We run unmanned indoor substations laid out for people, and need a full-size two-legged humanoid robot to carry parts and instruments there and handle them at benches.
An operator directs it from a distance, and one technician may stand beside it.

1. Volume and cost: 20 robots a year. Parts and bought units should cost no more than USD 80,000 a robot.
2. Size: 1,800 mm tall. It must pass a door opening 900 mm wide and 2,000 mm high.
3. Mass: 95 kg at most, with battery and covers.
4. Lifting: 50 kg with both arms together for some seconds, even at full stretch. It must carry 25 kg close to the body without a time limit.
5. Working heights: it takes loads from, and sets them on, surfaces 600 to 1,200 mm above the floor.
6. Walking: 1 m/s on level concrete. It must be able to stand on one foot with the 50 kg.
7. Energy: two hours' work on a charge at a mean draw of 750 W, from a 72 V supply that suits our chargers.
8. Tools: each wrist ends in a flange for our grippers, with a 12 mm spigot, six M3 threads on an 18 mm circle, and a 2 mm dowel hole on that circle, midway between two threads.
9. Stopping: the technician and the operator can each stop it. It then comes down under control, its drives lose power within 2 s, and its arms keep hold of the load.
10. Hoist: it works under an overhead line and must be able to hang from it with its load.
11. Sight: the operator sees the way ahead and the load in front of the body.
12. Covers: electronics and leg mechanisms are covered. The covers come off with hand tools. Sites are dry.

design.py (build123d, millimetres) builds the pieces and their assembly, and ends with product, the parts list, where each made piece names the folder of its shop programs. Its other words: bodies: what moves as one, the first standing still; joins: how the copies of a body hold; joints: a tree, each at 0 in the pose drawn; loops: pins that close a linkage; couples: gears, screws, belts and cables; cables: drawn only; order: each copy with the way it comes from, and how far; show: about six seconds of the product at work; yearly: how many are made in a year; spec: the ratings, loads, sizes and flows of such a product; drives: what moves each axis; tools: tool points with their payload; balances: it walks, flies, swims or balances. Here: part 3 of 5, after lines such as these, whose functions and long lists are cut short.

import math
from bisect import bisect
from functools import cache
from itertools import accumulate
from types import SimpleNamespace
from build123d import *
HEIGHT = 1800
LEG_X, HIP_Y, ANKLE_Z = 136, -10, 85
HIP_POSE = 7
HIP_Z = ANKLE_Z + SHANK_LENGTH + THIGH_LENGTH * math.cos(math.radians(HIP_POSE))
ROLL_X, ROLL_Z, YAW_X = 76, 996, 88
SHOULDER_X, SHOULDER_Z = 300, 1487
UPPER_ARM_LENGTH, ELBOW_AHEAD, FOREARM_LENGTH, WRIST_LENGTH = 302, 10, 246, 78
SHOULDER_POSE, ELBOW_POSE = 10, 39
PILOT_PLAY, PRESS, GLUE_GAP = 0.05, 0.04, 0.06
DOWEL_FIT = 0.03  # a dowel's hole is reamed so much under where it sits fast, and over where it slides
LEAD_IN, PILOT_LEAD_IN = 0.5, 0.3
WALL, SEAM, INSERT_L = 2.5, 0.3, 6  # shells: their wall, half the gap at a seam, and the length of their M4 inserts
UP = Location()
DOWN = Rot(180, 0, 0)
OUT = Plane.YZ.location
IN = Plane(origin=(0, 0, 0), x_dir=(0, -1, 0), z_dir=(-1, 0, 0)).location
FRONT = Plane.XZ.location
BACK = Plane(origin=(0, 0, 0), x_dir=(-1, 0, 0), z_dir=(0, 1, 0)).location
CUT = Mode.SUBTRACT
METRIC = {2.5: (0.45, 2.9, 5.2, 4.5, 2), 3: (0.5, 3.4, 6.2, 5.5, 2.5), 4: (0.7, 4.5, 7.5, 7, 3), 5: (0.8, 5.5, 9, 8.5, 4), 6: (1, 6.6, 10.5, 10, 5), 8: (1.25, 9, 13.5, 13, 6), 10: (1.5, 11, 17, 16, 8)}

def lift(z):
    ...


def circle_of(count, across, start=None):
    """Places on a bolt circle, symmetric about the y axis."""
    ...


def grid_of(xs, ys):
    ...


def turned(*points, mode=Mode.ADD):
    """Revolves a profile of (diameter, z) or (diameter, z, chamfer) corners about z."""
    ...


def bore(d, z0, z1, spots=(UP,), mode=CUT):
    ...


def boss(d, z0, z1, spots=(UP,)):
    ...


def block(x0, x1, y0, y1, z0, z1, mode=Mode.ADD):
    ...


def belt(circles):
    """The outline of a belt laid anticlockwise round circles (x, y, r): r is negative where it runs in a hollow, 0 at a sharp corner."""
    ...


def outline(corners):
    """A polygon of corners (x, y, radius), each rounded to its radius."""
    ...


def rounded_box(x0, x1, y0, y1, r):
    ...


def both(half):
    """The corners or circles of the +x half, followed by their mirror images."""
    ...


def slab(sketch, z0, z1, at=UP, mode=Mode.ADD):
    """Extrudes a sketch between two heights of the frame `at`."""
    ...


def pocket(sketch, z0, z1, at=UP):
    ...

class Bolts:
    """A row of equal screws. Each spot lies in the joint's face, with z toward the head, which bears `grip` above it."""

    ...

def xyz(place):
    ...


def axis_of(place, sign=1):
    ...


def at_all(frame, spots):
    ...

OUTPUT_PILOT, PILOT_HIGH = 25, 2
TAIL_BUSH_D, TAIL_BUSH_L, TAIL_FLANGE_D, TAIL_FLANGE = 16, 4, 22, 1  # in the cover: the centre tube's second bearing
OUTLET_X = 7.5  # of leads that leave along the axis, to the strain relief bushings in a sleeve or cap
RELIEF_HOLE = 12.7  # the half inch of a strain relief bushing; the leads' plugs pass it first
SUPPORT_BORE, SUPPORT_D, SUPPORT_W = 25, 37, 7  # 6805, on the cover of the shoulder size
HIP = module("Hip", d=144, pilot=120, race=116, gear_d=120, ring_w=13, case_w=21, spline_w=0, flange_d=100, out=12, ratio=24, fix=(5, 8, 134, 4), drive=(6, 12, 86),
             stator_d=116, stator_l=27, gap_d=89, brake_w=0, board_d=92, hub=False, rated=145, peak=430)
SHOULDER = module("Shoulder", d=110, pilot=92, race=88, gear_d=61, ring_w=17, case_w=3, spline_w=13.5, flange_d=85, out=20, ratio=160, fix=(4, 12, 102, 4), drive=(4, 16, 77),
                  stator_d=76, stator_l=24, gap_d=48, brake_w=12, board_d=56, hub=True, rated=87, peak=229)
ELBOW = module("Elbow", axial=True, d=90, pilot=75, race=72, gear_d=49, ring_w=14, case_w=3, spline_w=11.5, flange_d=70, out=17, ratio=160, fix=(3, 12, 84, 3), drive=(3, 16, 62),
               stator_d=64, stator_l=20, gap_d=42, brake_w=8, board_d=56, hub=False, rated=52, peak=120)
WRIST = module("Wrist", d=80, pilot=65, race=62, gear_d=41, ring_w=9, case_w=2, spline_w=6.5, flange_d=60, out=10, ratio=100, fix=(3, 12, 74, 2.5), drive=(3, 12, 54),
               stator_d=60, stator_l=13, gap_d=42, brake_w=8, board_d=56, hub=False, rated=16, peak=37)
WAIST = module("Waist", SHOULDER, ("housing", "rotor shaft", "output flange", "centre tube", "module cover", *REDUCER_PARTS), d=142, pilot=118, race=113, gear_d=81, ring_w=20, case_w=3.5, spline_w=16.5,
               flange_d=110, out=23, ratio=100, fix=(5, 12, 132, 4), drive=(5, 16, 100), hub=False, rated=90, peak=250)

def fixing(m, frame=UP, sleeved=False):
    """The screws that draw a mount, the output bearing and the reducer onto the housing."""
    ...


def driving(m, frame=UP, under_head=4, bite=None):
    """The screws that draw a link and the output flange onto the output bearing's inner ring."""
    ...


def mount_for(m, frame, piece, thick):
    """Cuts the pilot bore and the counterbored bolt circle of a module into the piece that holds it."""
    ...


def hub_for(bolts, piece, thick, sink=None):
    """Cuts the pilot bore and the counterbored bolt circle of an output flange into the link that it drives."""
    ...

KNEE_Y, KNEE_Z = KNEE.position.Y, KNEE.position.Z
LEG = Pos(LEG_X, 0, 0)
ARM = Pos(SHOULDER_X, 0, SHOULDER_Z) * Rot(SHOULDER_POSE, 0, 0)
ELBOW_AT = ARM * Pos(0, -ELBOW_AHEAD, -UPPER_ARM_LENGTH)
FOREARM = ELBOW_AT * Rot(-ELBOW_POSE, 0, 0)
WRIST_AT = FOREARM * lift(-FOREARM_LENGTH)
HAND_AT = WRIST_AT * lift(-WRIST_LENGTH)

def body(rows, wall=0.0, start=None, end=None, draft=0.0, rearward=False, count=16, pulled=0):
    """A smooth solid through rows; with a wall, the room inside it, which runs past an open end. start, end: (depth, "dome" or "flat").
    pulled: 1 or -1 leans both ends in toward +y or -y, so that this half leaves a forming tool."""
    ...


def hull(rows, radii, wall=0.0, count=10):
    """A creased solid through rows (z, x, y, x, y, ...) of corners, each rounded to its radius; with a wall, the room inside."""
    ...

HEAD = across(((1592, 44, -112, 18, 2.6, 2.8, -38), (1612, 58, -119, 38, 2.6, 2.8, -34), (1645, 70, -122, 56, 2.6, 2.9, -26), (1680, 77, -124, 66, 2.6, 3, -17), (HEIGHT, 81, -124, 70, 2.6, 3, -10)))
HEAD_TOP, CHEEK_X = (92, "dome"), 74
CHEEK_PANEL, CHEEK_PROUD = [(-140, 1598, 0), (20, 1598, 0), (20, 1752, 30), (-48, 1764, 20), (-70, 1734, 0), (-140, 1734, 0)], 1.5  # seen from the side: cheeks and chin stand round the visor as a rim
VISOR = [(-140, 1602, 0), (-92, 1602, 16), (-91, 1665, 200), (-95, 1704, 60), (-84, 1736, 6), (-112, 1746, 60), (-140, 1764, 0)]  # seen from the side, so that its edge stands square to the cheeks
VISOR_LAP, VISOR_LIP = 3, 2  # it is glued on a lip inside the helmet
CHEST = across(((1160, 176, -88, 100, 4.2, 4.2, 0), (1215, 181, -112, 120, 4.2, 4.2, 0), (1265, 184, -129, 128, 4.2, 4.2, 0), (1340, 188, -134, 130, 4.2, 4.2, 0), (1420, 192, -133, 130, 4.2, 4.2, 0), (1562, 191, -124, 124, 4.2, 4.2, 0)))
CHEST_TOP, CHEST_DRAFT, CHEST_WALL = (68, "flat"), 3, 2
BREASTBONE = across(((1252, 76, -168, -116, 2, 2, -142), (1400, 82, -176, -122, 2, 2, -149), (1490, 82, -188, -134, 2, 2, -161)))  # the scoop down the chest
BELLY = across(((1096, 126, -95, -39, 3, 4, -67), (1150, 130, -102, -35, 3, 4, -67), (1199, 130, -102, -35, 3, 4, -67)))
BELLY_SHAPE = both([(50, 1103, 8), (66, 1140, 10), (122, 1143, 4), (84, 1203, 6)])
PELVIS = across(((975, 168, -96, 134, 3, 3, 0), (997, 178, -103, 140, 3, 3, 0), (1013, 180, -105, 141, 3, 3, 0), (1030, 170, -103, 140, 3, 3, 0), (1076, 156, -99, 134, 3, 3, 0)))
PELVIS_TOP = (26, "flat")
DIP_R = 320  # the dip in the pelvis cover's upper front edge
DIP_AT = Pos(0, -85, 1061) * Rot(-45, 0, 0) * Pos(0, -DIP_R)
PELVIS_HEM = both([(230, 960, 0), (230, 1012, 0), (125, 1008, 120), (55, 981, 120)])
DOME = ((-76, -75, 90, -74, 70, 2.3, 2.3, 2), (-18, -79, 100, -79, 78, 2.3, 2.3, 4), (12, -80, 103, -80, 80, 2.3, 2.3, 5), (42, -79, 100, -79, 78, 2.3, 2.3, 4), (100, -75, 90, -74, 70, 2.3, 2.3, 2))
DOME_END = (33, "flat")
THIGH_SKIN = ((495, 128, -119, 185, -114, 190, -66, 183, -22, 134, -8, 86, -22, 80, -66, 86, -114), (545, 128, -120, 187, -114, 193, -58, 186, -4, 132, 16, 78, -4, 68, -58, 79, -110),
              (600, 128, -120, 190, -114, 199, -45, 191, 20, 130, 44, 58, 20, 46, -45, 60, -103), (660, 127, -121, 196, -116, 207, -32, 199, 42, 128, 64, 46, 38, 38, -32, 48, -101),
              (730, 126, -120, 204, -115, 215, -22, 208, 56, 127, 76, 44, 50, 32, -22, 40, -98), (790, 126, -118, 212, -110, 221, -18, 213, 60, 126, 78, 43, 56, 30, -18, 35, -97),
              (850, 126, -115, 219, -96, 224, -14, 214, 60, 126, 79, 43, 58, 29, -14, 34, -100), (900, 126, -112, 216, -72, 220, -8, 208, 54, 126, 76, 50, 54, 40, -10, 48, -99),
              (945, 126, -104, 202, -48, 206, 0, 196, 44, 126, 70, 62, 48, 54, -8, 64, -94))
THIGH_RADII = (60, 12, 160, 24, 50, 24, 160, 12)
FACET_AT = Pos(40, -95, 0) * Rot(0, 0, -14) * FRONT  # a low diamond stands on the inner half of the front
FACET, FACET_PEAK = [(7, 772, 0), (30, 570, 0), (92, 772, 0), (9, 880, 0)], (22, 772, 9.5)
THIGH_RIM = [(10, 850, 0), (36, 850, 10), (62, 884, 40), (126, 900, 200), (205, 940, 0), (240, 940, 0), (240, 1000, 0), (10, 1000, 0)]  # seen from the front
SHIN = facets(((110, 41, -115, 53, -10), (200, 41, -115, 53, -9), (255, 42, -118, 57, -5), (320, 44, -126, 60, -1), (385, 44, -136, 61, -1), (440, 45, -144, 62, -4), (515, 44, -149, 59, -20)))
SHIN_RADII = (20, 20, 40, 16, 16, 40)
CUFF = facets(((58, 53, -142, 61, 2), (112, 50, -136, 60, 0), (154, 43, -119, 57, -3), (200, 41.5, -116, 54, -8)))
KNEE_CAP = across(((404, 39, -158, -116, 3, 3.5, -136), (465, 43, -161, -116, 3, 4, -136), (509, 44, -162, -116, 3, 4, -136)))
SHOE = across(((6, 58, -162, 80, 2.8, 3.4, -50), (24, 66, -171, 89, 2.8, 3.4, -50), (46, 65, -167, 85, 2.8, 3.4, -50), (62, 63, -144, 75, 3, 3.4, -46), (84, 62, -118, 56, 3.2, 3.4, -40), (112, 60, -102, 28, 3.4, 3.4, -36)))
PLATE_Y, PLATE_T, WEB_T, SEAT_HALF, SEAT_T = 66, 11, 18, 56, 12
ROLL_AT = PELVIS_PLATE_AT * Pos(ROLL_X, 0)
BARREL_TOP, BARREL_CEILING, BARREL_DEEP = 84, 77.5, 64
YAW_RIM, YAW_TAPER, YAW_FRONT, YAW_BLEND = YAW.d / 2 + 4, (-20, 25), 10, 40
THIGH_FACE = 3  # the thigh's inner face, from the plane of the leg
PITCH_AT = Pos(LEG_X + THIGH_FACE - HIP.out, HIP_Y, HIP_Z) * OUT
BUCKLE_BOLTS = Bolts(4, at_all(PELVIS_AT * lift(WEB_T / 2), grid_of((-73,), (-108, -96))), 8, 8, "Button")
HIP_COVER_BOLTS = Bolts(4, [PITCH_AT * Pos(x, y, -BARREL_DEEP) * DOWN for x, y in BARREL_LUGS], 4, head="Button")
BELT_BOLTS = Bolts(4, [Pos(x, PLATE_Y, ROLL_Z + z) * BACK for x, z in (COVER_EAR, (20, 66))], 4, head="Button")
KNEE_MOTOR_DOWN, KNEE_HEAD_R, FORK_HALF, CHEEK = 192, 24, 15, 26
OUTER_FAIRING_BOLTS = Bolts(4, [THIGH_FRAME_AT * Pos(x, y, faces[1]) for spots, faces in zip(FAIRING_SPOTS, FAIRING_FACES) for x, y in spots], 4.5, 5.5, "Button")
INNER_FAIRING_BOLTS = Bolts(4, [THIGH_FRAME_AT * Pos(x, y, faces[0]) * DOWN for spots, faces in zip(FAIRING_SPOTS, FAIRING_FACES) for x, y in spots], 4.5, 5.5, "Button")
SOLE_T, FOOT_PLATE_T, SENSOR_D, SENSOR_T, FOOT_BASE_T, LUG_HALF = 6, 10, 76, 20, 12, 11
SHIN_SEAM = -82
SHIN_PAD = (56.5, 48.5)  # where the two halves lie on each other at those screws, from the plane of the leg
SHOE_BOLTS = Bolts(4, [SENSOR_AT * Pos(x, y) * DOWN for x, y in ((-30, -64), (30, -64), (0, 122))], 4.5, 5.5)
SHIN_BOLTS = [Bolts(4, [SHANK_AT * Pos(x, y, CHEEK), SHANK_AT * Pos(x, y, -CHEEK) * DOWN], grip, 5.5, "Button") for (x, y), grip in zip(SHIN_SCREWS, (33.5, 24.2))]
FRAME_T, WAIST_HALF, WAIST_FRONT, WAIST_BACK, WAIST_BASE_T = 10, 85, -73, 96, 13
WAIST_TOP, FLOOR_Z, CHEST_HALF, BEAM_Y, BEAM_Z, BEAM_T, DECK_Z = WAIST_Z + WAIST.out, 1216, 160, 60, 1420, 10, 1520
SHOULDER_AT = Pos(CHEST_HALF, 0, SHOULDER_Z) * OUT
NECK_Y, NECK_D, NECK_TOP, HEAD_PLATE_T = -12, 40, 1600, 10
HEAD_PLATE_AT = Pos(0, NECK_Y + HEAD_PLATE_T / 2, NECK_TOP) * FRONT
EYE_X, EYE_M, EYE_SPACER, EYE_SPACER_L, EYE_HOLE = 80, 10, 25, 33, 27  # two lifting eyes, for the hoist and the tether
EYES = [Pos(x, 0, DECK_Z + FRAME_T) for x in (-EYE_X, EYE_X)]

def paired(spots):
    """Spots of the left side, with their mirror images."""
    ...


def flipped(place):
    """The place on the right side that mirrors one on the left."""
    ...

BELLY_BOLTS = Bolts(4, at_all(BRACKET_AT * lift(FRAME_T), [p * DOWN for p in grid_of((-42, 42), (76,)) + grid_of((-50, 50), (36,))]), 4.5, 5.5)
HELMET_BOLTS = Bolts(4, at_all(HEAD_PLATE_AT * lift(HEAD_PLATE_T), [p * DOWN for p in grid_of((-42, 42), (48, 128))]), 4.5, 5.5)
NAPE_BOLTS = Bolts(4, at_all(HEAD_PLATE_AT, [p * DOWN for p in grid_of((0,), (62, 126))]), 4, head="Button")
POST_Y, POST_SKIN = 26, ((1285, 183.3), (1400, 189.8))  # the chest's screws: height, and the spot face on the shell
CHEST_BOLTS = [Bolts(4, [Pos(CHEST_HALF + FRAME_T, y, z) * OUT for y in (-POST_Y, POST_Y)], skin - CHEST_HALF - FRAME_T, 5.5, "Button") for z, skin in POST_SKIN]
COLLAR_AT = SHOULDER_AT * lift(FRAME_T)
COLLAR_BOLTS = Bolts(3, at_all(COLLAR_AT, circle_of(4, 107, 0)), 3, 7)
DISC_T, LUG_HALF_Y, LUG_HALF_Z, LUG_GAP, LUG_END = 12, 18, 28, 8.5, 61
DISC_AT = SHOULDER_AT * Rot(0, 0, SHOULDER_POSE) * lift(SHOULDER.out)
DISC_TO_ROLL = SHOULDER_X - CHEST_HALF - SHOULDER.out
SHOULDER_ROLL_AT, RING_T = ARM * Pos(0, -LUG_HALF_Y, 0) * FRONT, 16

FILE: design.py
YOKE_T, YOKE_DOWN, YOKE_BASE_T, YOKE_HALF = 9, 104, 10, 36
YOKE_FRONT_AT = SHOULDER_ROLL_AT * lift(SHOULDER.out)
YOKE_FRONT, YOKE_BACK = -LUG_HALF_Y - SHOULDER.out, 1 - SHOULDER.z_end - LUG_HALF_Y
YOKE_BACK_AT = ARM * Pos(0, YOKE_BACK, 0) * BACK
YOKE_BASE_AT = ARM * lift(-YOKE_DOWN)
ARM_YAW_AT = YOKE_BASE_AT * lift(-ELBOW.out) * Rot(0, 0, 90)
UPPER_BAND, FORE_BAND = (108, 26), (96, 18)  # across, and the skirt's length
ELBOW_PAD, WRIST_PAD, SLEEVE_FLOOR, SLEEVE_MOUTH, CAP_MOUTH = 56, 50, 5, 34, 16
SLEEVE_INLET = ELBOW.z_end - 21
UPPER_INLETS, FORE_INLETS = [Pos(x, ELBOW.d / 2, SLEEVE_INLET) * BACK for x in (-OUTLET_X, OUTLET_X)], [Pos(0, 41.4, SLEEVE_INLET) * BACK]
SIDE_T, ELBOW_OUT, ELBOW_DEEP, FORE_DOWN, FORE_BASE_T = 10, 45, 70, 72, 10
ELBOW_MOTOR_AT = ELBOW_AT * OUT * lift(ELBOW_OUT - ELBOW.out)
FORE_PLATE_AT = FOREARM * OUT * lift(ELBOW_OUT)
FORE_BASE_AT = FOREARM * lift(-FORE_DOWN)
FORE_ROLL_AT = FORE_BASE_AT * lift(-ELBOW.out)
LEDGE, LEDGE_HIGH = 2, 5  # each base seats against a ledge on its plate
WRIST_OUT, WRIST_DEEP = 35, 60
BARREL_WALL, ELBOW_RIM, ELBOW_MOUNT = 3.6, 2, 12  # a rim stands round each end of the elbow's barrel
ELBOW_HOLES_IN, ELBOW_VENT = 6, 4.5  # the cap's screws stand so far from one end of it, and the bore of a vent toward the other
WRIST_MOTOR_AT = WRIST_AT * OUT * lift(WRIST_OUT - WRIST.out)
WRIST_LINK_AT = WRIST_AT * OUT * lift(WRIST_OUT)
HAND_D, HAND_L, HAND_BACK, HAND_FLOOR, HAND_OUTPUT = 56, 76, 32, 4, 24  # the actuator's brake lengthens the holder forward only, away from the leads behind the wrist
HOLDER_AT = HAND_AT * FRONT * lift(-HAND_BACK)
CAP_D, CAP_T, CAP_FRONT, CAP_BACK = 62, 4, -78, 102
DOME_SEAMS, DOME_HEM = (-36, 62), -55  # two seams let the ends of the shoulder cap turn with the arm
BAND_EARS = ((34, 64), (-24, 70))

DISC_DRIVE = driving(SHOULDER, SHOULDER_AT * Rot(0, 0, SHOULDER_POSE), 5)
TONGUE_BOLTS = Bolts(6, at_all(SHOULDER_ROLL_AT, grid_of((-96, -73), (-18, 18))), 9.5, 10)
TONGUE_PINS, TONGUE_PIN = at_all(SHOULDER_ROLL_AT, grid_of((-84.5,), (-18, 18))), (8, 20)  # these carry the roll torque, not the screws' friction
YOKE_DRIVE = driving(SHOULDER, SHOULDER_ROLL_AT, 3.5)
YOKE_BOLTS = [Bolts(5, at_all(frame, grid_of((-29, -11.5, 11.5, 29), (YOKE_BASE_T / 2 - YOKE_DOWN,))), 3.5, 8) for frame in (YOKE_FRONT_AT, YOKE_BACK_AT)]
ARM_YAW_DRIVE = driving(ELBOW, ARM_YAW_AT, YOKE_BASE_T - 3)
ELBOW_BOLTS = Bolts(5, at_all(ELBOW_AT * lift(ELBOW_PAD), grid_of((-22, 22), (-15, 15))), SLEEVE_FLOOR, 7)
ELBOW_DRIVE = driving(ELBOW, ELBOW_MOTOR_AT * Rot(0, 0, -ELBOW_POSE), 3.5)
FORE_BOLTS = Bolts(5, at_all(FORE_PLATE_AT, grid_of((-24, -8, 8, 24), (FORE_BASE_T / 2 - FORE_DOWN,))), 4.5, 7)
FORE_ROLL_DRIVE = driving(ELBOW, FORE_ROLL_AT, FORE_BASE_T - 3)
WRIST_BOLTS = Bolts(4, at_all(WRIST_AT * lift(WRIST_PAD), grid_of((-19, 19), (-13, 13))), SLEEVE_FLOOR, 7)
SLEEVE_PIN, SLEEVE_PIN_OUT = (5, 12), 4  # two carry each sleeve's torque
ELBOW_PINS, WRIST_PINS = at_all(ELBOW_AT * lift(ELBOW_PAD), grid_of((-25, 25), (0,))), at_all(WRIST_AT * lift(WRIST_PAD), grid_of((-22, 22), (0,)))
ELBOW_CAP_BOLTS = Bolts(3, [ELBOW_MOTOR_AT * lift(ELBOW_HOLES_IN - ELBOW_DEEP) * way * lift(ELBOW.d / 2 + 0.25) for way in (OUT, IN)], BARREL_WALL, 5, "Button")
WRIST_DRIVE = driving(WRIST, WRIST_MOTOR_AT, 5.5)
HOLDER_BOLTS = Bolts(4, at_all(WRIST_LINK_AT, grid_of((-16, 16), (-WRIST_LENGTH - 14, -WRIST_LENGTH + 14))), 5.5)
HAND_BOLTS = Bolts(3, at_all(HOLDER_AT * lift(HAND_FLOOR) * DOWN, circle_of(4, 40)), HAND_FLOOR, 5, "Button")
TOOL_CIRCLE = 18
TOOL_BOLTS = Bolts(3, at_all(lift(HAND_L + 0.5), circle_of(6, TOOL_CIRCLE)), 3, 5)
CAP_BOLTS = [Bolts(3, at_all(frame * lift(YOKE_T), circle_of(3, 46, 90)), grip, 4.5, "Button") for frame, grip in ((YOKE_FRONT_AT, YOKE_FRONT - YOKE_T - CAP_FRONT - 2), (YOKE_BACK_AT, CAP_BACK - YOKE_BACK - YOKE_T - 2))]
STRAP_AT, STRAP_T = YOKE_FRONT_AT * lift(YOKE_T), 3
STRAP_BOLT = Bolts(4, [STRAP_AT * Pos(0, -58)], STRAP_T, head="Button")
BAND_BOLTS = Bolts(4, [SHOULDER_ROLL_AT * Pos(x, y) * DOWN for x, y in BAND_EARS], 4, head="Button")


def make_shoulder_disc():
    with BuildPart() as disc:
        boss(SHOULDER.flange_d + 5, 0, DISC_T)
        for y0, y1 in ((-LUG_HALF_Z, -LUG_GAP), (LUG_GAP, LUG_HALF_Z)):  # the harness leaves between two lugs
            slab(rounded_box(-LUG_HALF_Y, LUG_HALF_Y, y0, y1, 3), DISC_T, DISC_TO_ROLL - LUG_END)
        DISC_DRIVE.clear(DISC_AT, DISC_T)
        bore(OUTPUT_PILOT, 0, 3)
        bore(13, 0, DISC_T)
        Bolts(6, [*TONGUE_BOLTS.spots, *[ARM * Rot(0, 0, 180) * Pos(-x, -LUG_HALF_Y, z) * FRONT for x in (-96, -73) for z in (-18, 18)]], TONGUE_BOLTS.grip, 10).tap(DISC_AT)
        bore(TONGUE_PIN[0] - DOWEL_FIT, -2 * LUG_HALF_Y, 0, at_all(DISC_AT.inverse(), TONGUE_PINS))
    return disc.part


def make_shoulder_ring():
    ring, root = (0, 0, SHOULDER.d / 2 + 4), DISC_T + 1 - DISC_TO_ROLL
    with BuildPart() as plate:
        slab(belt([ring, *[(x, y, 7) for x, y in BAND_EARS], (root + 4, LUG_HALF_Z - 4, 4), (root + 4, 4 - LUG_HALF_Z, 4)]), 0, RING_T)
        mount_for(SHOULDER, UP, UP, RING_T)
        TONGUE_BOLTS.clear(SHOULDER_ROLL_AT, RING_T)
        bore(TONGUE_PIN[0] + DOWEL_FIT, 0, RING_T, at_all(SHOULDER_ROLL_AT.inverse(), TONGUE_PINS))
        BAND_BOLTS.tap(SHOULDER_ROLL_AT)
    return plate.part


def side_plate(radius, half, down, thick, base):
    """A plate from an axis down to the base that is screwed to its foot."""
    shape = belt([(half - 2, 2 - down, 2), (0, 0, radius), (2 - half, 2 - down, 2)])
    slab(shape, -LEDGE, thick)
    block(-2 * half, 2 * half, -2 * down, base - down, -LEDGE, 0, CUT)
    block(-2 * half, 2 * half, base - down + LEDGE_HIGH, 2 * radius, -LEDGE, 0, CUT)


def make_yoke_front():
    with BuildPart() as plate:
        side_plate(SHOULDER.flange_d / 2 + 3, YOKE_HALF, YOKE_DOWN, YOKE_T, YOKE_BASE_T)
        STRAP_BOLT.tap(YOKE_FRONT_AT, YOKE_T)
        hub_for(YOKE_DRIVE, YOKE_FRONT_AT, YOKE_T)
        YOKE_BOLTS[0].clear(YOKE_FRONT_AT, YOKE_T)
        CAP_BOLTS[0].tap(YOKE_FRONT_AT, YOKE_T)
    return plate.part


def make_yoke_strap():
    with BuildPart() as strap:
        slab(rounded_box(-15, 15, -YOKE_DOWN, -48, 3), 0, STRAP_T)
        STRAP_BOLT.clear(STRAP_AT)
        bore(3.4, 0, STRAP_T, [Pos(9, 7 - YOKE_DOWN)])
    return strap.part


def make_yoke_back():
    with BuildPart() as plate:
        side_plate(31, YOKE_HALF, YOKE_DOWN, YOKE_T, YOKE_BASE_T)
        bore(SUPPORT_D - 0.02, 0, SUPPORT_W)  # N7
        bore(SUPPORT_D - 5, 0, YOKE_T)
        pocket(rounded_box(-20, 20, -82, -36, 9), 0, YOKE_T)
        YOKE_BOLTS[1].clear(YOKE_BACK_AT, YOKE_T)
        CAP_BOLTS[1].tap(YOKE_BACK_AT, YOKE_T)
    return plate.part


def make_yoke_base():
    with BuildPart() as base:
        slab(outline(both([(YOKE_HALF + 2, YOKE_FRONT, 0), (55, -12, 40), (53, 26, 40), (YOKE_HALF, YOKE_BACK, 0)])), 0, YOKE_BASE_T)
        hub_for(ARM_YAW_DRIVE, YOKE_BASE_AT, YOKE_BASE_T)
        for bolts in YOKE_BOLTS:
            bolts.tap(YOKE_BASE_AT)
    return base.part


def make_band(across, skirt):
    """The black band round a reducer."""
    web, top, lined = ELBOW.fix[3], ELBOW.out - 1, max(across - 6, ELBOW.d + 0.6)
    with BuildPart() as band:
        turned((ELBOW.pilot, 0, 0.3), (lined, 0), (lined, -skirt), (across, -skirt, 0.8), (across, top, 0.8), (lined, top), (lined, web), (ELBOW.pilot, web))
        fixing(ELBOW).clear()
    return band.part


def sleeve(frame, bolts, pins, end_d, neck, inlets):
    """A deep cup that takes a motor in its mouth, and the next joint's barrel on its floor."""
    top, end = ELBOW.z_front - ELBOW.flange_t, bolts.within(frame)[0].position.Z
    wide, narrow, step = ELBOW.lip_d + 1, min(end_d - 7, ELBOW.lip_d + 1), ELBOW.z_shield - 7
    inside = [(wide, step), (narrow, step - 6)] if narrow < wide else []
    waist = [(ELBOW.d, top - 14), (neck, top - 14), (neck, top - 6), (ELBOW.d, top - 6)] if neck else [(ELBOW.d, step)]
    turned((wide, top, LEAD_IN), *inside, (narrow, end + SLEEVE_FLOOR), (SLEEVE_MOUTH, end + SLEEVE_FLOOR), (SLEEVE_MOUTH, end), (end_d, end, 1), *waist, (ELBOW.d, top))
    fixing(ELBOW, sleeved=True).tap(through=6 if neck else None)
    bolts.clear(frame)
    bore(SLEEVE_PIN[0] + DOWEL_FIT, 0, SLEEVE_FLOOR, at_all(frame.inverse(), pins))
    bore(RELIEF_HOLE, -15, 5, inlets)


def make_upper_arm_sleeve():
    with BuildPart() as cup:
        sleeve(ARM_YAW_AT, ELBOW_BOLTS, ELBOW_PINS, ELBOW.d, 82, UPPER_INLETS)
        ELBOW_BOLTS.clear(ARM_YAW_AT * Rot(0, 0, 180))  # the same piece serves the other arm
        bore(SLEEVE_PIN[0] + DOWEL_FIT, 0, SLEEVE_FLOOR, at_all((ARM_YAW_AT * Rot(0, 0, 180)).inverse(), ELBOW_PINS))
    return cup.part


def make_forearm_sleeve():
    with BuildPart() as cup:
        sleeve(FORE_ROLL_AT, WRIST_BOLTS, WRIST_PINS, 76, None, FORE_INLETS)
    return cup.part


def barrel(m, frame, deep, mount, pad, bolts, pins):
    """A housing across its limb, with a flat pad for the sleeve above."""
    inside = m.d / 2 + 0.25
    slab(belt([(0, 0, inside + BARREL_WALL), (20, pad - 6, 6), (-20, pad - 6, 6)]), -deep, mount)
    bore(2 * inside, -deep, 0)
    mount_for(m, UP, UP, mount)
    bolts.tap(frame, 16)
    bore(SLEEVE_PIN[0] - DOWEL_FIT, -16, 0, at_all(frame.inverse(), pins))


def make_elbow_barrel():
    with BuildPart() as housing:
        boss(ELBOW.d + 0.5 + 2 * (BARREL_WALL + ELBOW_RIM), 0, ELBOW_MOUNT)
        barrel(ELBOW, ELBOW_MOTOR_AT, ELBOW_DEEP, ELBOW_MOUNT, ELBOW_PAD, ELBOW_BOLTS, ELBOW_PINS)
        bore(METRIC[3][1], -1, BARREL_WALL + 1, ELBOW_CAP_BOLTS.within(ELBOW_MOTOR_AT))
        bore(ELBOW_VENT, -1, BARREL_WALL + 1, at_all(lift(ELBOW_DEEP - 2 * ELBOW_HOLES_IN), ELBOW_CAP_BOLTS.within(ELBOW_MOTOR_AT)))
    return housing.part


WRIST_WINDOWS, WRIST_RIMS = ((3, 30), (-30, -3)), (6, 4.5)  # the leads leave by the two at the back


def make_wrist_cage():
    with BuildPart() as housing:
        barrel(WRIST, WRIST_MOTOR_AT, WRIST_DEEP, 6, WRIST_PAD, WRIST_BOLTS, WRIST_PINS)
        for y0, y1 in WRIST_WINDOWS:
            pocket(rounded_box(WRIST_RIMS[0], WRIST_DEEP - WRIST_RIMS[1], y0, y1, 3.5), -60, 60, Rot(0, 90, 0))
    return housing.part


def cap_floor(m, deep):
    return min(m.z_mouth - TAIL_FLANGE, -deep) - 0.5


def barrel_cap(m, deep, across, plug, long, wall):
    """Closes the open end of a barrel, round the end of the centre tube."""
    floor = cap_floor(m, deep)
    turned((CAP_MOUTH, floor - 2), (across, floor - 2, 1.2), (across, -deep), (plug, -deep), (plug, long - deep, LEAD_IN), (plug - 2 * wall, long - deep), (plug - 2 * wall, floor), (CAP_MOUTH, floor))

def make_elbow_cap():
    """The elbow's leads pass through it."""
    inside, floor = ELBOW.d + 0.5, cap_floor(ELBOW, ELBOW_DEEP)
    with BuildPart() as cap:
        barrel_cap(ELBOW, ELBOW_DEEP, inside + 2 * (BARREL_WALL + ELBOW_RIM), inside - PILOT_PLAY, 11, 5)
        bore(RELIEF_HOLE, floor - 2, floor, grid_of((-OUTLET_X, OUTLET_X), (ELBOW.y_outlet,)))
        ELBOW_CAP_BOLTS.tap(ELBOW_MOTOR_AT, 6)
    return cap.part


def make_wrist_cap():
    with BuildPart() as cap:
        barrel_cap(WRIST, WRIST_DEEP, WRIST.d + 7, WRIST.d + 0.5 + 2 * PRESS, 4, 2)
    return cap.part


def make_forearm_plate():
    with BuildPart() as plate:
        side_plate(ELBOW.flange_d / 2 + 2, 32, FORE_DOWN, SIDE_T, FORE_BASE_T)
        for x0, x1 in ((-26, -3), (3, 26)):
            pocket(rounded_box(x0, x1, -58, -39, 6.5), SIDE_T - 4, SIDE_T)
        hub_for(ELBOW_DRIVE, FORE_PLATE_AT, SIDE_T)
        FORE_BOLTS.clear(FORE_PLATE_AT, SIDE_T)
    return plate.part


FORE_BASE_TURNED = FORE_BASE_AT * Rot(0, 0, -90)


def make_forearm_base():
    r = ELBOW.flange_d / 2 + 2
    with BuildPart() as base:
        slab(belt([(0, 0, r), (30, ELBOW_OUT - 2, 2), (-30, ELBOW_OUT - 2, 2)]), 0, FORE_BASE_T)
        hub_for(FORE_ROLL_DRIVE, FORE_BASE_TURNED, FORE_BASE_T)
        FORE_BOLTS.tap(FORE_BASE_TURNED)
    return base.part


def make_wrist_link():
    with BuildPart() as link:
        slab(belt([(13, -WRIST_LENGTH - 11, 12), (0, 0, WRIST.flange_d / 2 + 3), (-13, -WRIST_LENGTH - 11, 12)]), 0, SIDE_T)
        hub_for(WRIST_DRIVE, WRIST_LINK_AT, SIDE_T)
        HOLDER_BOLTS.clear(WRIST_LINK_AT, SIDE_T)
    return link.part


HOLDER_TURNED = HOLDER_AT * Rot(0, 0, -90)


def make_wrist_holder():
    with BuildPart() as holder:
        slab(belt([(0, 0, HAND_D / 2 + 3), (19, WRIST_OUT - 2, 2), (-19, WRIST_OUT - 2, 2)]), 0, HAND_L)
        bore(HAND_D + 0.2, HAND_FLOOR, HAND_L)
        bore(RELIEF_HOLE, 0, HAND_FLOOR)
        HAND_BOLTS.clear(HOLDER_TURNED)
        HOLDER_BOLTS.tap(HOLDER_TURNED, 16)
    return holder.part


def make_wrist_actuator_case():
    with BuildPart() as case:
        turned((0, HAND_FLOOR), (HAND_D, HAND_FLOOR, 0.5), (HAND_D, HAND_L), (HAND_OUTPUT + 6, HAND_L), (HAND_OUTPUT + 6, HAND_L - 2), (HAND_OUTPUT + 0.2, HAND_L - 2), (HAND_OUTPUT + 0.2, HAND_L - 12), (0, HAND_L - 12))
        HAND_BOLTS.tap(HOLDER_AT)
    return case.part


def make_wrist_actuator_output():
    with BuildPart() as output:
        turned((0, HAND_L - 11.9), (HAND_OUTPUT, HAND_L - 11.9), (HAND_OUTPUT, HAND_L + 0.5, 0.5), (12, HAND_L + 0.5), (12, HAND_L + 2.5, 0.5), (6, HAND_L + 2.5), (6, HAND_L - 4), (0, HAND_L - 4))
        TOOL_BOLTS.tap()
        bore(2, HAND_L - 3.5, HAND_L + 0.5, [Pos(0, TOOL_CIRCLE / 2)])  # a tool's dowel
    return output.part


# ---- Shells, cut from the skin. Those of shin, foot and shoulder are drawn in the frame of their limb, those of thigh and trunk in the robot's.
POST_D, FAR = 13, 400
THIGH_SEAM, LAP_GAP = 126, 0.1
THIGH_TIER, SHIN_TIER = 790, 183  # the long fairings are printed in two tiers, then glued, filled and painted as one
HIP_COVER_R, HIP_COVER_X = 118, LEG_X + THIGH_FACE - 1  # a seam about the hip axis lets the thigh swing past its inner top
KNEE_WEDGE = 24  # degrees from each limb's axis: behind these lines the fairings are open, so that the knee can fold
# Where a cut runs out flat through a wall, the edge is trimmed square to the wall, and stays blunt
KNEE_ARCH, CALF_Y, CALF_TOP = [(57, 590, 0), (57, 635, 20), (128, 699, 24), (190, 647, 14), (190, 590, 0)], -10, 367  # behind the knee
NAPE_HEM = both([(57, 1590, 0), (57, 1635, 0), (42, 1616, 80), (24, 1601.5, 40)])  # under the back of the helmet
HIP_SEAM_Y = 92  # ahead of it the two hems are trimmed
HIP_COVER_HEM, FAIRING_HEM = [(44, 776, 0), (100, 793, 0), (126, 803, 25), (142, 800, 0)], [(44, 783, 0), (102, 792, 0), (126, 801, 25), (141, 798, 0)]  # in front, along the seam about the hip axis
HIP_COVER_NOTCH = [(30, 853, 0), (47, 853, 0), (47, 829, 0), (70, 829, 0), (70, 870, 0), (30, 870, 0)]  # behind the pitch module
PELVIS_BACK_HEM = [(44, 129, 0), (76, 116, 60), (114, 111, 30), (132, 98, 8), (150, 109, 0), (150, 150, 0), (44, 150, 0)]  # over the roll module, seen from above
PELVIS_SEAM, HELMET_SEAM, ARM_HOLE, NECK_HOLE = -66, 26, 132, 48
CHEST_HEMS, SCOOP_BLEND = (1174, 1198), 14
HEM_Z, HEM_LIP = 1216, ((-150, 40), (-70, -22))  # over the belly the hem turns in as a bevelled lip: y, and how far its outline lies out there
STOP_Z, STOP_Y, STOP_D, STOP_SEAT = 1395, 130, 22, 0.2  # the stop button on the back
PANEL_X, PANEL_Z, PANEL_D = 14, 1356, 16  # below it the power button and the charging socket
PANEL = [(0, STOP_Z, STOP_D), (PANEL_X, PANEL_Z, PANEL_D), (-PANEL_X, PANEL_Z, PANEL_D)]
LAP_X, LAP_Y = 92, -52  # two tabs tie the pelvis's front cover to the side covers
LAP_BOLTS = Bolts(4, [Pos(x, LAP_Y, PELVIS[-1][0] - WALL - 1) for x in (LAP_X, -LAP_X)], WALL + 0.3, 5, "Button")
VENTS, VENT_HALF, VENT_R = [(x, 1300 + 16 * k) for x in (-60, 60) for k in range(4)], 30, 3.5


def slice_of(x0=-FAR, x1=FAR, y0=-FAR, y1=FAR, z0=-FAR, z1=2 * HEIGHT):
    block(x0, x1, y0, y1, z0, z1, Mode.INTERSECT)


def posts(bolts, within, piece=UP, d=POST_D):
    """Posts from the frame out to the skin, as far as the body `within` reaches."""
    with BuildPart(mode=Mode.PRIVATE) as raw:
        boss(d, 0, 140, bolts.within(piece))
        add(within, mode=Mode.INTERSECT)
    add(raw.part)


@cache
def chest_body(half, wall=0.0):
    """The skin of the chest's front (-1) or back (1), or with a wall its forming tool."""
    with BuildPart() as chest:
        add(body(CHEST, wall, end=CHEST_TOP, draft=CHEST_DRAFT, count=22, pulled=half))
        if half < 0:
            add(body(BREASTBONE, -wall, start=(70, "dome")), mode=CUT)
            fillet([rim for rim in chest.edges() if rim.bounding_box().max.Y < -100], SCOOP_BLEND - wall)
            loft([chest_hem(out + 1.25 * wall).moved(Pos(0, y, 0) * FRONT) for y, out in HEM_LIP], mode=CUT)
    return chest.part


def chest_hem(out=0):
    return outline(both([(230 + out, 1100, 0), (230 + out, CHEST_HEMS[0] - 6 + out, 0), (174 + 0.4 * out, CHEST_HEMS[0] - 6 + out, 0), (122 + 0.4 * out, HEM_Z + out, 30)]))


def chest_half(half):
    add(chest_body(half))
    add(chest_body(half, CHEST_WALL), mode=CUT)
    slice_of(y0=min(half * 0.5, half * FAR), y1=max(half * 0.5, half * FAR), z0=CHEST_HEMS[half > 0])
    for side in (OUT, IN):
        bore(ARM_HOLE, 110, 220, [lift(SHOULDER_Z) * side])
    bore(NECK_HOLE, 1540, 1600, [Pos(0, NECK_Y)])
    bore(EYE_HOLE, 10, 70, EYES)
    for bolts in CHEST_BOLTS:
        Bolts(4, paired(bolts.spots), bolts.grip, head="Button").clear(sink=6)


def make_chest_front():
    with BuildPart() as chest:
        chest_half(-1)
        pocket(chest_hem(), 0, 200, FRONT)
    return chest.part


def make_chest_back():
    with BuildPart() as chest:
        chest_half(1)
        for x, z, d in PANEL:
            bore(d + 0.4, 100, 150, [Pos(x, 0, z) * BACK])
            bore(d + 10, STOP_Y - STOP_SEAT, 150, [Pos(x, 0, z) * BACK])
        for x, z in VENTS:
            pocket(belt([(x - VENT_HALF, z, VENT_R), (x + VENT_HALF, z, VENT_R)]), 100, 150, BACK)
    return chest.part


def make_chest_posts():
    """Four posts on one web, between a side of the frame and the two shells."""
    (low, _), (high, _) = POST_SKIN
    with BuildPart() as web:
        for bolts in CHEST_BOLTS:
            for half, spot in zip((-1, 1), bolts.spots):
                posts(Bolts(4, [spot], 0), chest_body(half, CHEST_WALL + 0.06))
        slab(rounded_box(-POST_Y - 8, POST_Y + 8, low - 8, high + 8, 8), CHEST_HALF + FRAME_T, CHEST_HALF + FRAME_T + 2, OUT)
        pocket(rounded_box(8 - POST_Y, POST_Y - 8, low + 8, high - 8, 6), CHEST_HALF, CHEST_HALF + 20, OUT)
        for bolts in CHEST_BOLTS:
            bolts.clear()
    return web.part


def make_arm_collar():
    """Lines the chest's arm hole, with a rolled lip."""
    outside, lip = ARM_HOLE - 1, 23.5
    with BuildPart() as collar:
        turned((98, 0), (outside, 0), (outside, lip), (outside + 10, lip), (outside + 10, lip + 5), (outside - 5, lip + 5), (outside - 5, COLLAR_BOLTS.grip), (98, COLLAR_BOLTS.grip))
        fillet(collar.edges().group_by(Axis.Z)[-1], 3)
        COLLAR_BOLTS.clear(COLLAR_AT)
    return collar.part


def make_stop_button():
    """22 mm panel mounting; z = 0 is the outside of the shell."""
    with BuildPart() as button:
        turned((0, -40), (STOP_D - 1, -40), (STOP_D - 1, -14), (STOP_D, -14), (STOP_D, 0), (30, 0), (30, 6, 1), (20, 6), (20, 12), (40, 12), (40, 20, 4), (0, 22))
    return button.part


def make_panel_part(hollow):
    """16 mm panel mounting: the power button, or with a hollow the charging socket; z = 0 is the outside of the shell."""
    with BuildPart() as part:
        turned((0, -20), (PANEL_D - 2, -20), (PANEL_D - 2, -10), (PANEL_D, -10), (PANEL_D, 0), (19, 0), (19, 2, 0.6), (12, 2), (12, 2 - hollow), (0, 2 - hollow))
    return part.part


def make_belly_plate():
    with BuildPart() as plate:
        add(body(BELLY, end=(14, "flat")))
        add(body(BELLY, 3.5, end=(14, "flat")), mode=CUT)
        posts(Bolts(4, [spot * DOWN for spot in BELLY_BOLTS.spots], 0), body(BELLY, 1.5, end=(14, "flat")), d=12)
        slab(outline(BELLY_SHAPE), FRAME_T - WAIST_FRONT, 120, FRONT, Mode.INTERSECT)
        BELLY_BOLTS.insert_holes()
    return plate.part


@cache
def pelvis_shell():
    with BuildPart() as shell:
        for wall, mode in ((0, Mode.ADD), (WALL, CUT)):
            with BuildPart(mode=Mode.PRIVATE) as skin:
                add(body(PELVIS, wall, end=PELVIS_TOP))
                bore(2 * (DIP_R + wall), -60, 60, [DIP_AT])
            add(skin.part, mode=mode)
        pocket(outline(PELVIS_HEM), -200, 200, FRONT)
        bore(WAIST.flange_d + 6, 1050, 1100)
    return shell.part


def make_pelvis_front_cover():
    with BuildPart() as cover:
        block(WEB_T / 2, WEB_T / 2 + BUCKLE_BOLTS.grip, -120, -60, 980, 1040)  # a rib that lies on the pelvis block
        add(body(PELVIS, 1, end=PELVIS_TOP), mode=Mode.INTERSECT)
        add(pelvis_shell())
        block(WEB_T / 2, WEB_T / 2 + BUCKLE_BOLTS.grip, -84, -60, 956, 990)
        slice_of(y1=PELVIS_SEAM - SEAM)
        with BuildPart(mode=Mode.PRIVATE) as tabs:
            for spot in LAP_BOLTS.spots:
                slab(rounded_box(-12, 12, -30, 7, 4), -9, 0, spot)
            add(body(PELVIS, WALL + 0.5, end=PELVIS_TOP), mode=Mode.INTERSECT)
        with BuildPart(mode=Mode.PRIVATE) as roots:
            for spot in LAP_BOLTS.spots:
                block(spot.position.X - 12, spot.position.X + 12, LAP_Y - 30, PELVIS_SEAM - SEAM, spot.position.Z - 9, FAR * 3)
            add(body(PELVIS, 1, end=PELVIS_TOP), mode=Mode.INTERSECT)
        add([tabs.part, roots.part])
        LAP_BOLTS.insert_holes()
        BUCKLE_BOLTS.clear()
    return cover.part


def make_pelvis_side_cover():
    with BuildPart() as cover:
        add(pelvis_shell())
        posts(BELT_BOLTS, body(PELVIS, 1, end=PELVIS_TOP), d=12)
        boss(12, 0, 2, LAP_BOLTS.spots[:1])
        slice_of(x0=SEAM, y0=PELVIS_SEAM + SEAM)
        bore(HIP.d + 3, -FAR, -1, [ROLL_AT])  # the back of the roll module
        pocket(outline(PELVIS_BACK_HEM), 1008, 1080)
        block(0, WAIST.flange_d / 2 + 3, -FAR, 0, 1050, 1100, CUT)  # open toward the front, under the waist
        BELT_BOLTS.clear(sink=120)
        LAP_BOLTS.clear(sink=3)
    return cover.part


@cache
def head_body(wall=0.0):
    with BuildPart() as head:
        add(body(HEAD, wall, end=HEAD_TOP, count=20))
        slice_of(x0=wall - CHEEK_X, x1=CHEEK_X - wall, z0=HEAD[0][0] + wall + 0.5)
    return head.part


def visor_outline(inset):
    return Face(outline(VISOR).outer_wire().offset_2d(-inset))


def make_helmet():
    with BuildPart() as helmet:
        add(head_body(-CHEEK_PROUD))
        slab(outline(CHEEK_PANEL), -90, 90, OUT, Mode.INTERSECT)
        add(head_body())
        add(head_body(WALL), mode=CUT)
        for y in (48, 128):  # shelves that lie on the head plate
            with BuildPart(mode=Mode.PRIVATE) as shelf:
                slab(rounded_box(-90, 90, y - 6, y + 6, 1), HEAD_PLATE_T, HEAD_PLATE_T + 10, HEAD_PLATE_AT)
                block(-35, 35, -FAR, FAR, 0, HEIGHT, CUT)
                add(head_body(1), mode=Mode.INTERSECT)
            add(shelf.part)
        slice_of(y1=HELMET_SEAM - SEAM)
        with BuildPart(mode=Mode.PRIVATE) as lip:
            add(head_body(1))
            add(head_body(WALL + VISOR_LIP), mode=CUT)
            slab(visor_outline(-VISOR_LAP), -90, 90, OUT, Mode.INTERSECT)
        add(lip.part)
        with BuildPart(mode=Mode.PRIVATE) as rebate:
            slab(outline(VISOR), -90, 90, OUT)
            add(head_body(WALL + LAP_GAP), mode=CUT)
        add(rebate.part, mode=CUT)
        pocket(visor_outline(VISOR_LAP), -90, 90, OUT)
        pocket(belt([(0, NECK_Y, NECK_D / 2 + 2), (0, 80, NECK_D / 2 + 2)]), 1580, 1612)
        HELMET_BOLTS.insert_holes()
    return helmet.part


def make_helmet_back():
    with BuildPart() as back:
        add(head_body())
        add(head_body(WALL), mode=CUT)
        slice_of(y0=HELMET_SEAM + SEAM)
        pocket(outline(NAPE_HEM), HELMET_SEAM, HELMET_SEAM + 2 * WALL, BACK)
        posts(NAPE_BOLTS, head_body(1))
        NAPE_BOLTS.clear(sink=120)
    return back.part


def make_visor():
    with BuildPart() as visor:
        add(head_body())
        add(head_body(WALL), mode=CUT)
        slab(visor_outline(LAP_GAP), -90, 90, OUT, Mode.INTERSECT)
    return visor.part


def dome_body(wall=0.0):
    return body(DOME, wall, start=DOME_END, end=DOME_END, rearward=True, count=22)


def dome_shell(y0, y1):
    add(dome_body())
    add(dome_body(WALL), mode=CUT)
    slice_of(y0=y0, y1=y1, z0=DOME_HEM)


def dome_end(plate, bolts):
    """The hub that a round cap clamps to the yoke, and the keyhole under it."""
    frame, seat = ARM.inverse() * plate * lift(YOKE_T), bolts.grip + 2 - CAP_T
    boss(CAP_D + 6, 0, seat + 2, [frame])
    bore(CAP_D + 1, seat, 60, [frame])
    bore(36, 0, 60, [frame])
    pocket(outline([(-CAP_D / 2 + 2, -80, 0), (CAP_D / 2 - 2, -80, 0), (CAP_D / 2 - 2, -18, 0), (0, -CAP_D / 2 - 1, 20), (2 - CAP_D / 2, -18, 0)]), -1, 60, frame)
    bolts.clear(ARM)


def make_front_dome():
    with BuildPart() as dome:
        dome_shell(-FAR, DOME_SEAMS[0] - 0.5)
        dome_end(YOKE_FRONT_AT, CAP_BOLTS[0])
        pocket(belt([(0, 0, 47), (0, -90, 40)]), -4, YOKE_T, ARM.inverse() * YOKE_FRONT_AT)
    return dome.part


def make_back_dome():
    with BuildPart() as dome:
        dome_shell(DOME_SEAMS[1] + 0.5, FAR)
        dome_end(YOKE_BACK_AT, CAP_BOLTS[1])
        pocket(belt([(0, 0, 34), (0, -90, 38)]), -4, YOKE_T, ARM.inverse() * YOKE_BACK_AT)
    return dome.part


def make_shoulder_hood():
    """Stands still between the two domes, which turn with the yoke."""
    with BuildPart() as hood:
        dome_shell(DOME_SEAMS[0] + 0.5, DOME_SEAMS[1] - 0.5)
        block(-FAR, -30, -FAR, FAR, -FAR, 55, CUT)
        with BuildPart(mode=Mode.PRIVATE) as lugs:
            for x, z in BAND_EARS:
                slab(belt([(x, z, 6), (1.5 * x, 1.5 * z, 10)]), -BAND_BOLTS.grip, 0, ARM.inverse() * SHOULDER_ROLL_AT)
            add(dome_body(1), mode=Mode.INTERSECT)
        add(lugs.part)
        BAND_BOLTS.clear(ARM)
    return hood.part


def make_round_cap():
    with BuildPart() as cap:
        turned((0, 0), (CAP_D, 0), (CAP_D, CAP_T, 1), (0, CAP_T))
        Bolts(3, circle_of(3, 46, 90), CAP_T - 2, head="Button").clear(sink=2)
    return cap.part


def wedge(limb_angle):
    """Seen from the side: the far end and the start of a line from the knee, at that angle from straight up toward the back."""
    way = Vector(math.sin(math.radians(limb_angle)), math.cos(math.radians(limb_angle)))
    return Vector(KNEE_Y, KNEE_Z) + way * FAR, Vector(KNEE_Y, KNEE_Z)


@cache
def thigh_shell():
    far, knee = wedge(HIP_POSE + KNEE_WEDGE)
    with BuildPart() as shell:
        loft([outline(FACET).moved(FACET_AT), Vertex((FACET_AT * Pos(FACET_PEAK)).position)])
        add(hull(THIGH_SKIN, THIGH_RADII))
        add(hull(THIGH_SKIN, THIGH_RADII, WALL), mode=CUT)
        pocket(outline(THIGH_RIM), -200, 200, FRONT)
        pocket(outline([(-150, 440, 0), (200, 440, 0), (200, far.Y, 0), (far.X, far.Y, 0), (knee.X + 6, knee.Y + 14, 22), (-95, 508, 40), (-150, 516, 0)]), 0, 260, OUT)
        pocket(outline(KNEE_ARCH), -200, -20, FRONT)
        pocket(outline([(24, 1000, 0), (24, 930, 30), (62, 822, 30), (160, 806, 0), (160, 1000, 0)]), 0, 260, OUT)  # room for the hip to swing back
        pocket(belt([(-25, 538, 12), (-13, 558, 14)]), LEG_X, 260, OUT)  # room for the ankle's rod end, when the knee folds
        bore(HIP.cup_d + 8, 0, 50, [Pos(0, HIP_Y, HIP_Z) * OUT])
        bore(HIP.lip_d + 6, 47, 66, [Pos(0, HIP_Y, HIP_Z) * OUT])
    return shell.part


def make_thigh_fairing(side, tier=0):
    """The outer (1) or inner (-1) half. The outer is printed in a lower (0) and an upper (1) tier."""
    bolts = OUTER_FAIRING_BOLTS if side > 0 else INNER_FAIRING_BOLTS
    with BuildPart() as fairing:
        add(thigh_shell())
        if side > 0:
            slice_of(x0=THIGH_SEAM + SEAM, **(dict(z0=THIGH_TIER) if tier else dict(z1=THIGH_TIER)))
        else:
            slice_of(x1=THIGH_SEAM - SEAM)
        bore(2 * HIP_COVER_R + 2, 0, YAW_X + YAW_RIM + 1 if tier else HIP_COVER_X + 1, [Pos(0, HIP_Y, HIP_Z) * OUT])  # a wider seam lets the upper tier rise past the yaw block's ring
        pocket(outline([*FAIRING_HEM, (FAIRING_HEM[-1][0], 810, 0), (FAIRING_HEM[0][0], 810, 0)]), HIP_SEAM_Y, 200, FRONT)
        if not tier:
            posts(bolts, hull(THIGH_SKIN, THIGH_RADII, 1.0))
            bolts.clear(sink=140)
    return fairing.part


def make_hip_cover():
    """The inner top of the thigh's skin stays on the hip barrel, so that the thigh can rise past the yaw module."""
    with BuildPart() as cover:
        add(thigh_shell())
        bore(2 * HIP_COVER_R, 0, HIP_COVER_X, [Pos(0, HIP_Y, HIP_Z) * OUT], Mode.INTERSECT)
        bore(HIP.d + 9, -BARREL_DEEP - 0.5, 0, [PITCH_AT])
        pocket(outline([*HIP_COVER_HEM, (HIP_COVER_HEM[-1][0], 760, 0), (HIP_COVER_HEM[0][0], 760, 0)]), HIP_SEAM_Y, 200, FRONT)
        pocket(outline(HIP_COVER_NOTCH), -200, -30, FRONT)
        posts(HIP_COVER_BOLTS, hull(THIGH_SKIN, THIGH_RADII, 1.0), d=12)
        HIP_COVER_BOLTS.clear(sink=60)
    return cover.part


def shin_body(wall=0.0):
    return hull(SHIN, SHIN_RADII, wall)


@cache
def shin_shell():
    far, knee = wedge(180 - KNEE_WEDGE)
    with BuildPart() as shell:
        add(shin_body())
        add(body(KNEE_CAP, start=(46, "dome"), end=(14, "flat")))
        add(shin_body(WALL), mode=CUT)
        pocket(outline([(far.X, far.Y, 0), (200, far.Y, 0), (200, 560, 0), (-170, 560, 0), (-170, 511, 0), (-134, 511, 12), (-104, 482, 2), (-82, 503, 6), (knee.X + 3, knee.Y - 2, 20)]), -90, 90, OUT)
        slice_of(z0=SHIN_TIER)
    return shell.part


def make_shin_front():
    """With the knee cap. Its four tabs reach under the back half, and share its screws."""
    with BuildPart() as shin:
        add(shin_shell())
        slice_of(y1=SHIN_SEAM - SEAM)
        for bolts, pad in zip(SHIN_BOLTS, SHIN_PAD):
            boss(12, 0, pad - CHEEK, bolts.within(LEG))
            for spot in bolts.within(LEG):
                x, y, z = spot.position
                block(math.copysign(pad - 3, x), math.copysign(pad, x), SHIN_SEAM - 8, y, z - 6, z + 6)
                block(math.copysign(pad - 3, x), math.copysign(pad + 3, x), SHIN_SEAM - 6, SHIN_SEAM - 1, z - 6, z + 6)
            bolts.clear(LEG)
    return shin.part


def make_shin_back():
    with BuildPart() as shin:
        add(shin_shell())
        slice_of(y0=SHIN_SEAM + SEAM)
        pocket(rounded_box(CALF_Y, 90, CALF_TOP, KNEE_Z, 5), -90, 90, OUT)
        for bolts, pad in zip(SHIN_BOLTS, SHIN_PAD):
            boss(14, pad - CHEEK, pad - CHEEK + 4, bolts.within(LEG))
            bolts.clear(LEG, 8)
    return shin.part


def make_cuff(half):
    """The flared lower tier of the shin's front (-1) or back (1), glued to it."""
    with BuildPart() as cuff:
        add(hull(CUFF, SHIN_RADII))
        slab(outline([(-160, 50, 0), (30, 50, 0), (30, 200, 0), (-22, 178, 20), (-84, 124, 12), (-108, 153, 8), (-160, 153, 0)]), -90, 90, OUT, Mode.INTERSECT)
        add(shin_body())
        with BuildPart(mode=Mode.PRIVATE) as room:
            add(hull(CUFF, SHIN_RADII, WALL + 1))
            slice_of(z1=121)
        add(room.part, mode=CUT)
        add(shin_body(WALL), mode=CUT)
        pocket(outline([(-160, 40, 0), (30, 40, 0), (30, 138, 0), (-30, 130, 12), (-84, 77, 4), (-116, 113, 10), (-160, 117, 0)]), -90, 90, OUT)
        slice_of(z1=SHIN_TIER, **(dict(y0=SHIN_SEAM + SEAM) if half > 0 else dict(y1=SHIN_SEAM - SEAM)))
    return cuff.part


def make_shoe():
    with BuildPart() as shoe:
        add(body(SHOE))
        add(body(SHOE, WALL), mode=CUT)
        posts(Bolts(4, [spot * DOWN for spot in SHOE_BOLTS.spots], 0), body(SHOE, 1.0), LEG, 12)
        pocket(outline([(-150, 98, 0), (-82, 58, 4), (-36, 92, 10), (90, 92, 0), (90, 150, 0), (-150, 150, 0)]), -90, 90, OUT)
        slice_of(z0=SOLE_T + 0.5)
        SHOE_BOLTS.insert_holes(LEG)
    return shoe.part


# ---- Putting it together: each copy's place, its body, its joins and its step
PIECES, PLACES, DRIVERS, BODIES = {}, {}, {}, {"pelvis": []}
JOINS, JOINTS, COUPLES, LOOPS, DRIVES, CABLES, TOOLS = [], [], [], [], [], [], []


def made(name, material, finish):
    PIECES[name] = {"folder": name.lower().replace(" ", "_"), "material": material, "finish": finish}


def bought(name, what, finish=None, grams=None, **more):
    PIECES[name] = {"bought": what, **({"finish": finish} if finish else {}), **({"grams": grams} if grams else {}), **more}

class Bench:
    """A list of assembly steps. Frames are given for the left side; on a right-hand bench they are mirrored."""

    def __init__(self, side=""):
        self.side, self.steps = side, []

    def at(self, frame):
        return flipped(frame) if self.side == "right" else frame

    def named(self, name):
        return f"{self.side} {name}".strip()

    def copy(self, piece, frame, body):
        piece = f"{self.side.capitalize()} {piece[0].lower()}{piece[1:]}" if piece not in PIECES else piece
        PLACES.setdefault(piece, []).append(self.at(frame))
        name = f"{piece}-{len(PLACES[piece])}"
        BODIES.setdefault(body, []).append(name)
        return name

    def step(self, copies, way, travel):
        self.steps.append({"put": copies, "from": axis_of(self.at(way)), "travel": travel} if self.steps else {"put": copies})

    def slide(self, copies, *moves):
        """Brings copies in by several moves (way, travel), counted from their place outward."""
        self.steps.append({"put": copies, "path": [axis_of(self.at(way), travel) for way, travel in moves]})

    def put(self, piece, frame, body, way=None, travel=60):
        """One copy, brought in along the z of `way`, or along its own."""
        name = self.copy(piece, frame, body)
        self.step([name], way or frame, travel)
        return name

    def rows(self, piece, spots, body):
        """Copies at the spots, sorted by the way that they come from: (a spot, its copies)."""
        ways = {}
        for spot in spots:
            ways.setdefault(tuple(axis_of(spot)), (spot, []))[1].append(self.copy(piece, spot, body))
        return ways.values()

    def inserts(self, bolts, body, shell):
        for spot, copies in self.rows("Insert M4", bolts.spots, body):
            self.step(copies, spot, INSERT_L + 2)
            JOINS.extend([name, shell, "press"] for name in copies)  # melted in, and held by their knurl

    def press(self, piece, frame, body, into, way=None, travel=30):
        name = self.put(piece, frame, body, way, travel)
        JOINS.append([name, into, "press"])
        return name

    def screw(self, bolts, body, frame=UP, well=0):
        """well: the depth of the hollow that the heads go down."""
        name = f"{bolts.head} screw M{bolts.m}x{bolts.length}" + ", thread lock" * (bolts.head == "Cap" or bolts.m >= 6)  # all but those on plastics
        bought(name, f"{'ISO4762' if bolts.head == 'Cap' else 'ISO7380'} M{bolts.m}x{bolts.length}", "blackened steel")
        for spot, copies in self.rows(name, [frame * spot * lift(bolts.grip) for spot in bolts.spots], body):
            self.step(copies, spot, bolts.length + bolts.m + 2 + well)

    def on(self, side):
        """The same list of steps, for one side."""
        bench = Bench(side)
        bench.steps = self.steps
        return bench

    def aside(self):
        return Bench(self.side)

    def bring(self, name, bench, way, travel=120, then=None):
        """Brings in what was built aside. then: a second (way, travel), counted from its place outward."""
        self.steps.append({"group": name, "steps": bench.steps})
        if then:
            self.slide([f"@{name}"], (way, travel), then)
        elif len(self.steps) > 1:
            self.step([f"@{name}"], way, travel)
        else:
            self.steps.append({"put": [f"@{name}"]})

    def hinge(self, name, on, moves, frame, limits=None):
        """A positive angle turns the left side about the frame's z, and the right side as its mirror image."""
        place = self.at(frame)
        JOINTS.append({"name": name, "type": "hinge", "on": on, "moves": moves, "at": xyz(place), "axis": axis_of(place, -1 if self.side == "right" else 1), **({"range": list(limits)} if limits else {})})


SILVER, DARK, BLACK, GREY = "aluminium", "dark grey anodised aluminium", "black anodised", "#4a5666 paint"
AL6061, AL7075, STEEL = "aluminium 6061-T6", "aluminium 7075-T6", "alloy steel 42CrMo4"
# Reducer unit and its grams (outer ring, inner ring, case, output, input); motor and its grams (stator, rotor)
CATALOGUE = {
    "Hip": ("two-stage planetary reducer 144 mm, 24:1, 430 N m peak, with sealed crossed roller output bearing", (400, 430, 480, 560, 40), "frameless brushless motor 116 x 27, 72 V, 6.5 N m rated, 19 N m peak", (640, 230)),
    "Ankle": ("compound planetary reducer 84 mm, 36:1, 120 N m peak, with sealed crossed roller output bearing", (225, 180, 100, 100, 20), "frameless brushless motor 66 x 20, 72 V, 1.25 N m rated, 3.6 N m peak", (170, 65)),
    "Shoulder": ("strain wave reducer SHG-25-160, with sealed crossed roller output bearing", (370, 300, 130, 230, 150), "frameless brushless motor 76 x 24, 72 V, 1.3 N m rated, 3.6 N m peak", (340, 85)),
    "Elbow": ("strain wave reducer SHG-20-160, with sealed crossed roller output bearing", (220, 180, 90, 140, 90), "frameless brushless motor 64 x 20, 72 V, 0.75 N m rated, 2.2 N m peak", (200, 55)),
    "Wrist": ("flat strain wave reducer SHD-17-100, with sealed crossed roller output bearing", (130, 100, 55, 65, 30), "frameless brushless motor 60 x 13, 72 V, 0.35 N m rated, 1 N m peak", (105, 35)),
    "Yaw": ("compound planetary reducer 96 mm, 36:1, 120 N m peak, with sealed crossed roller output bearing", (255, 330, 190, 105, 20), None, None),
    "Waist": ("strain wave reducer SHG-32-100, with sealed crossed roller output bearing", (800, 650, 270, 480, 320), None, None),
}
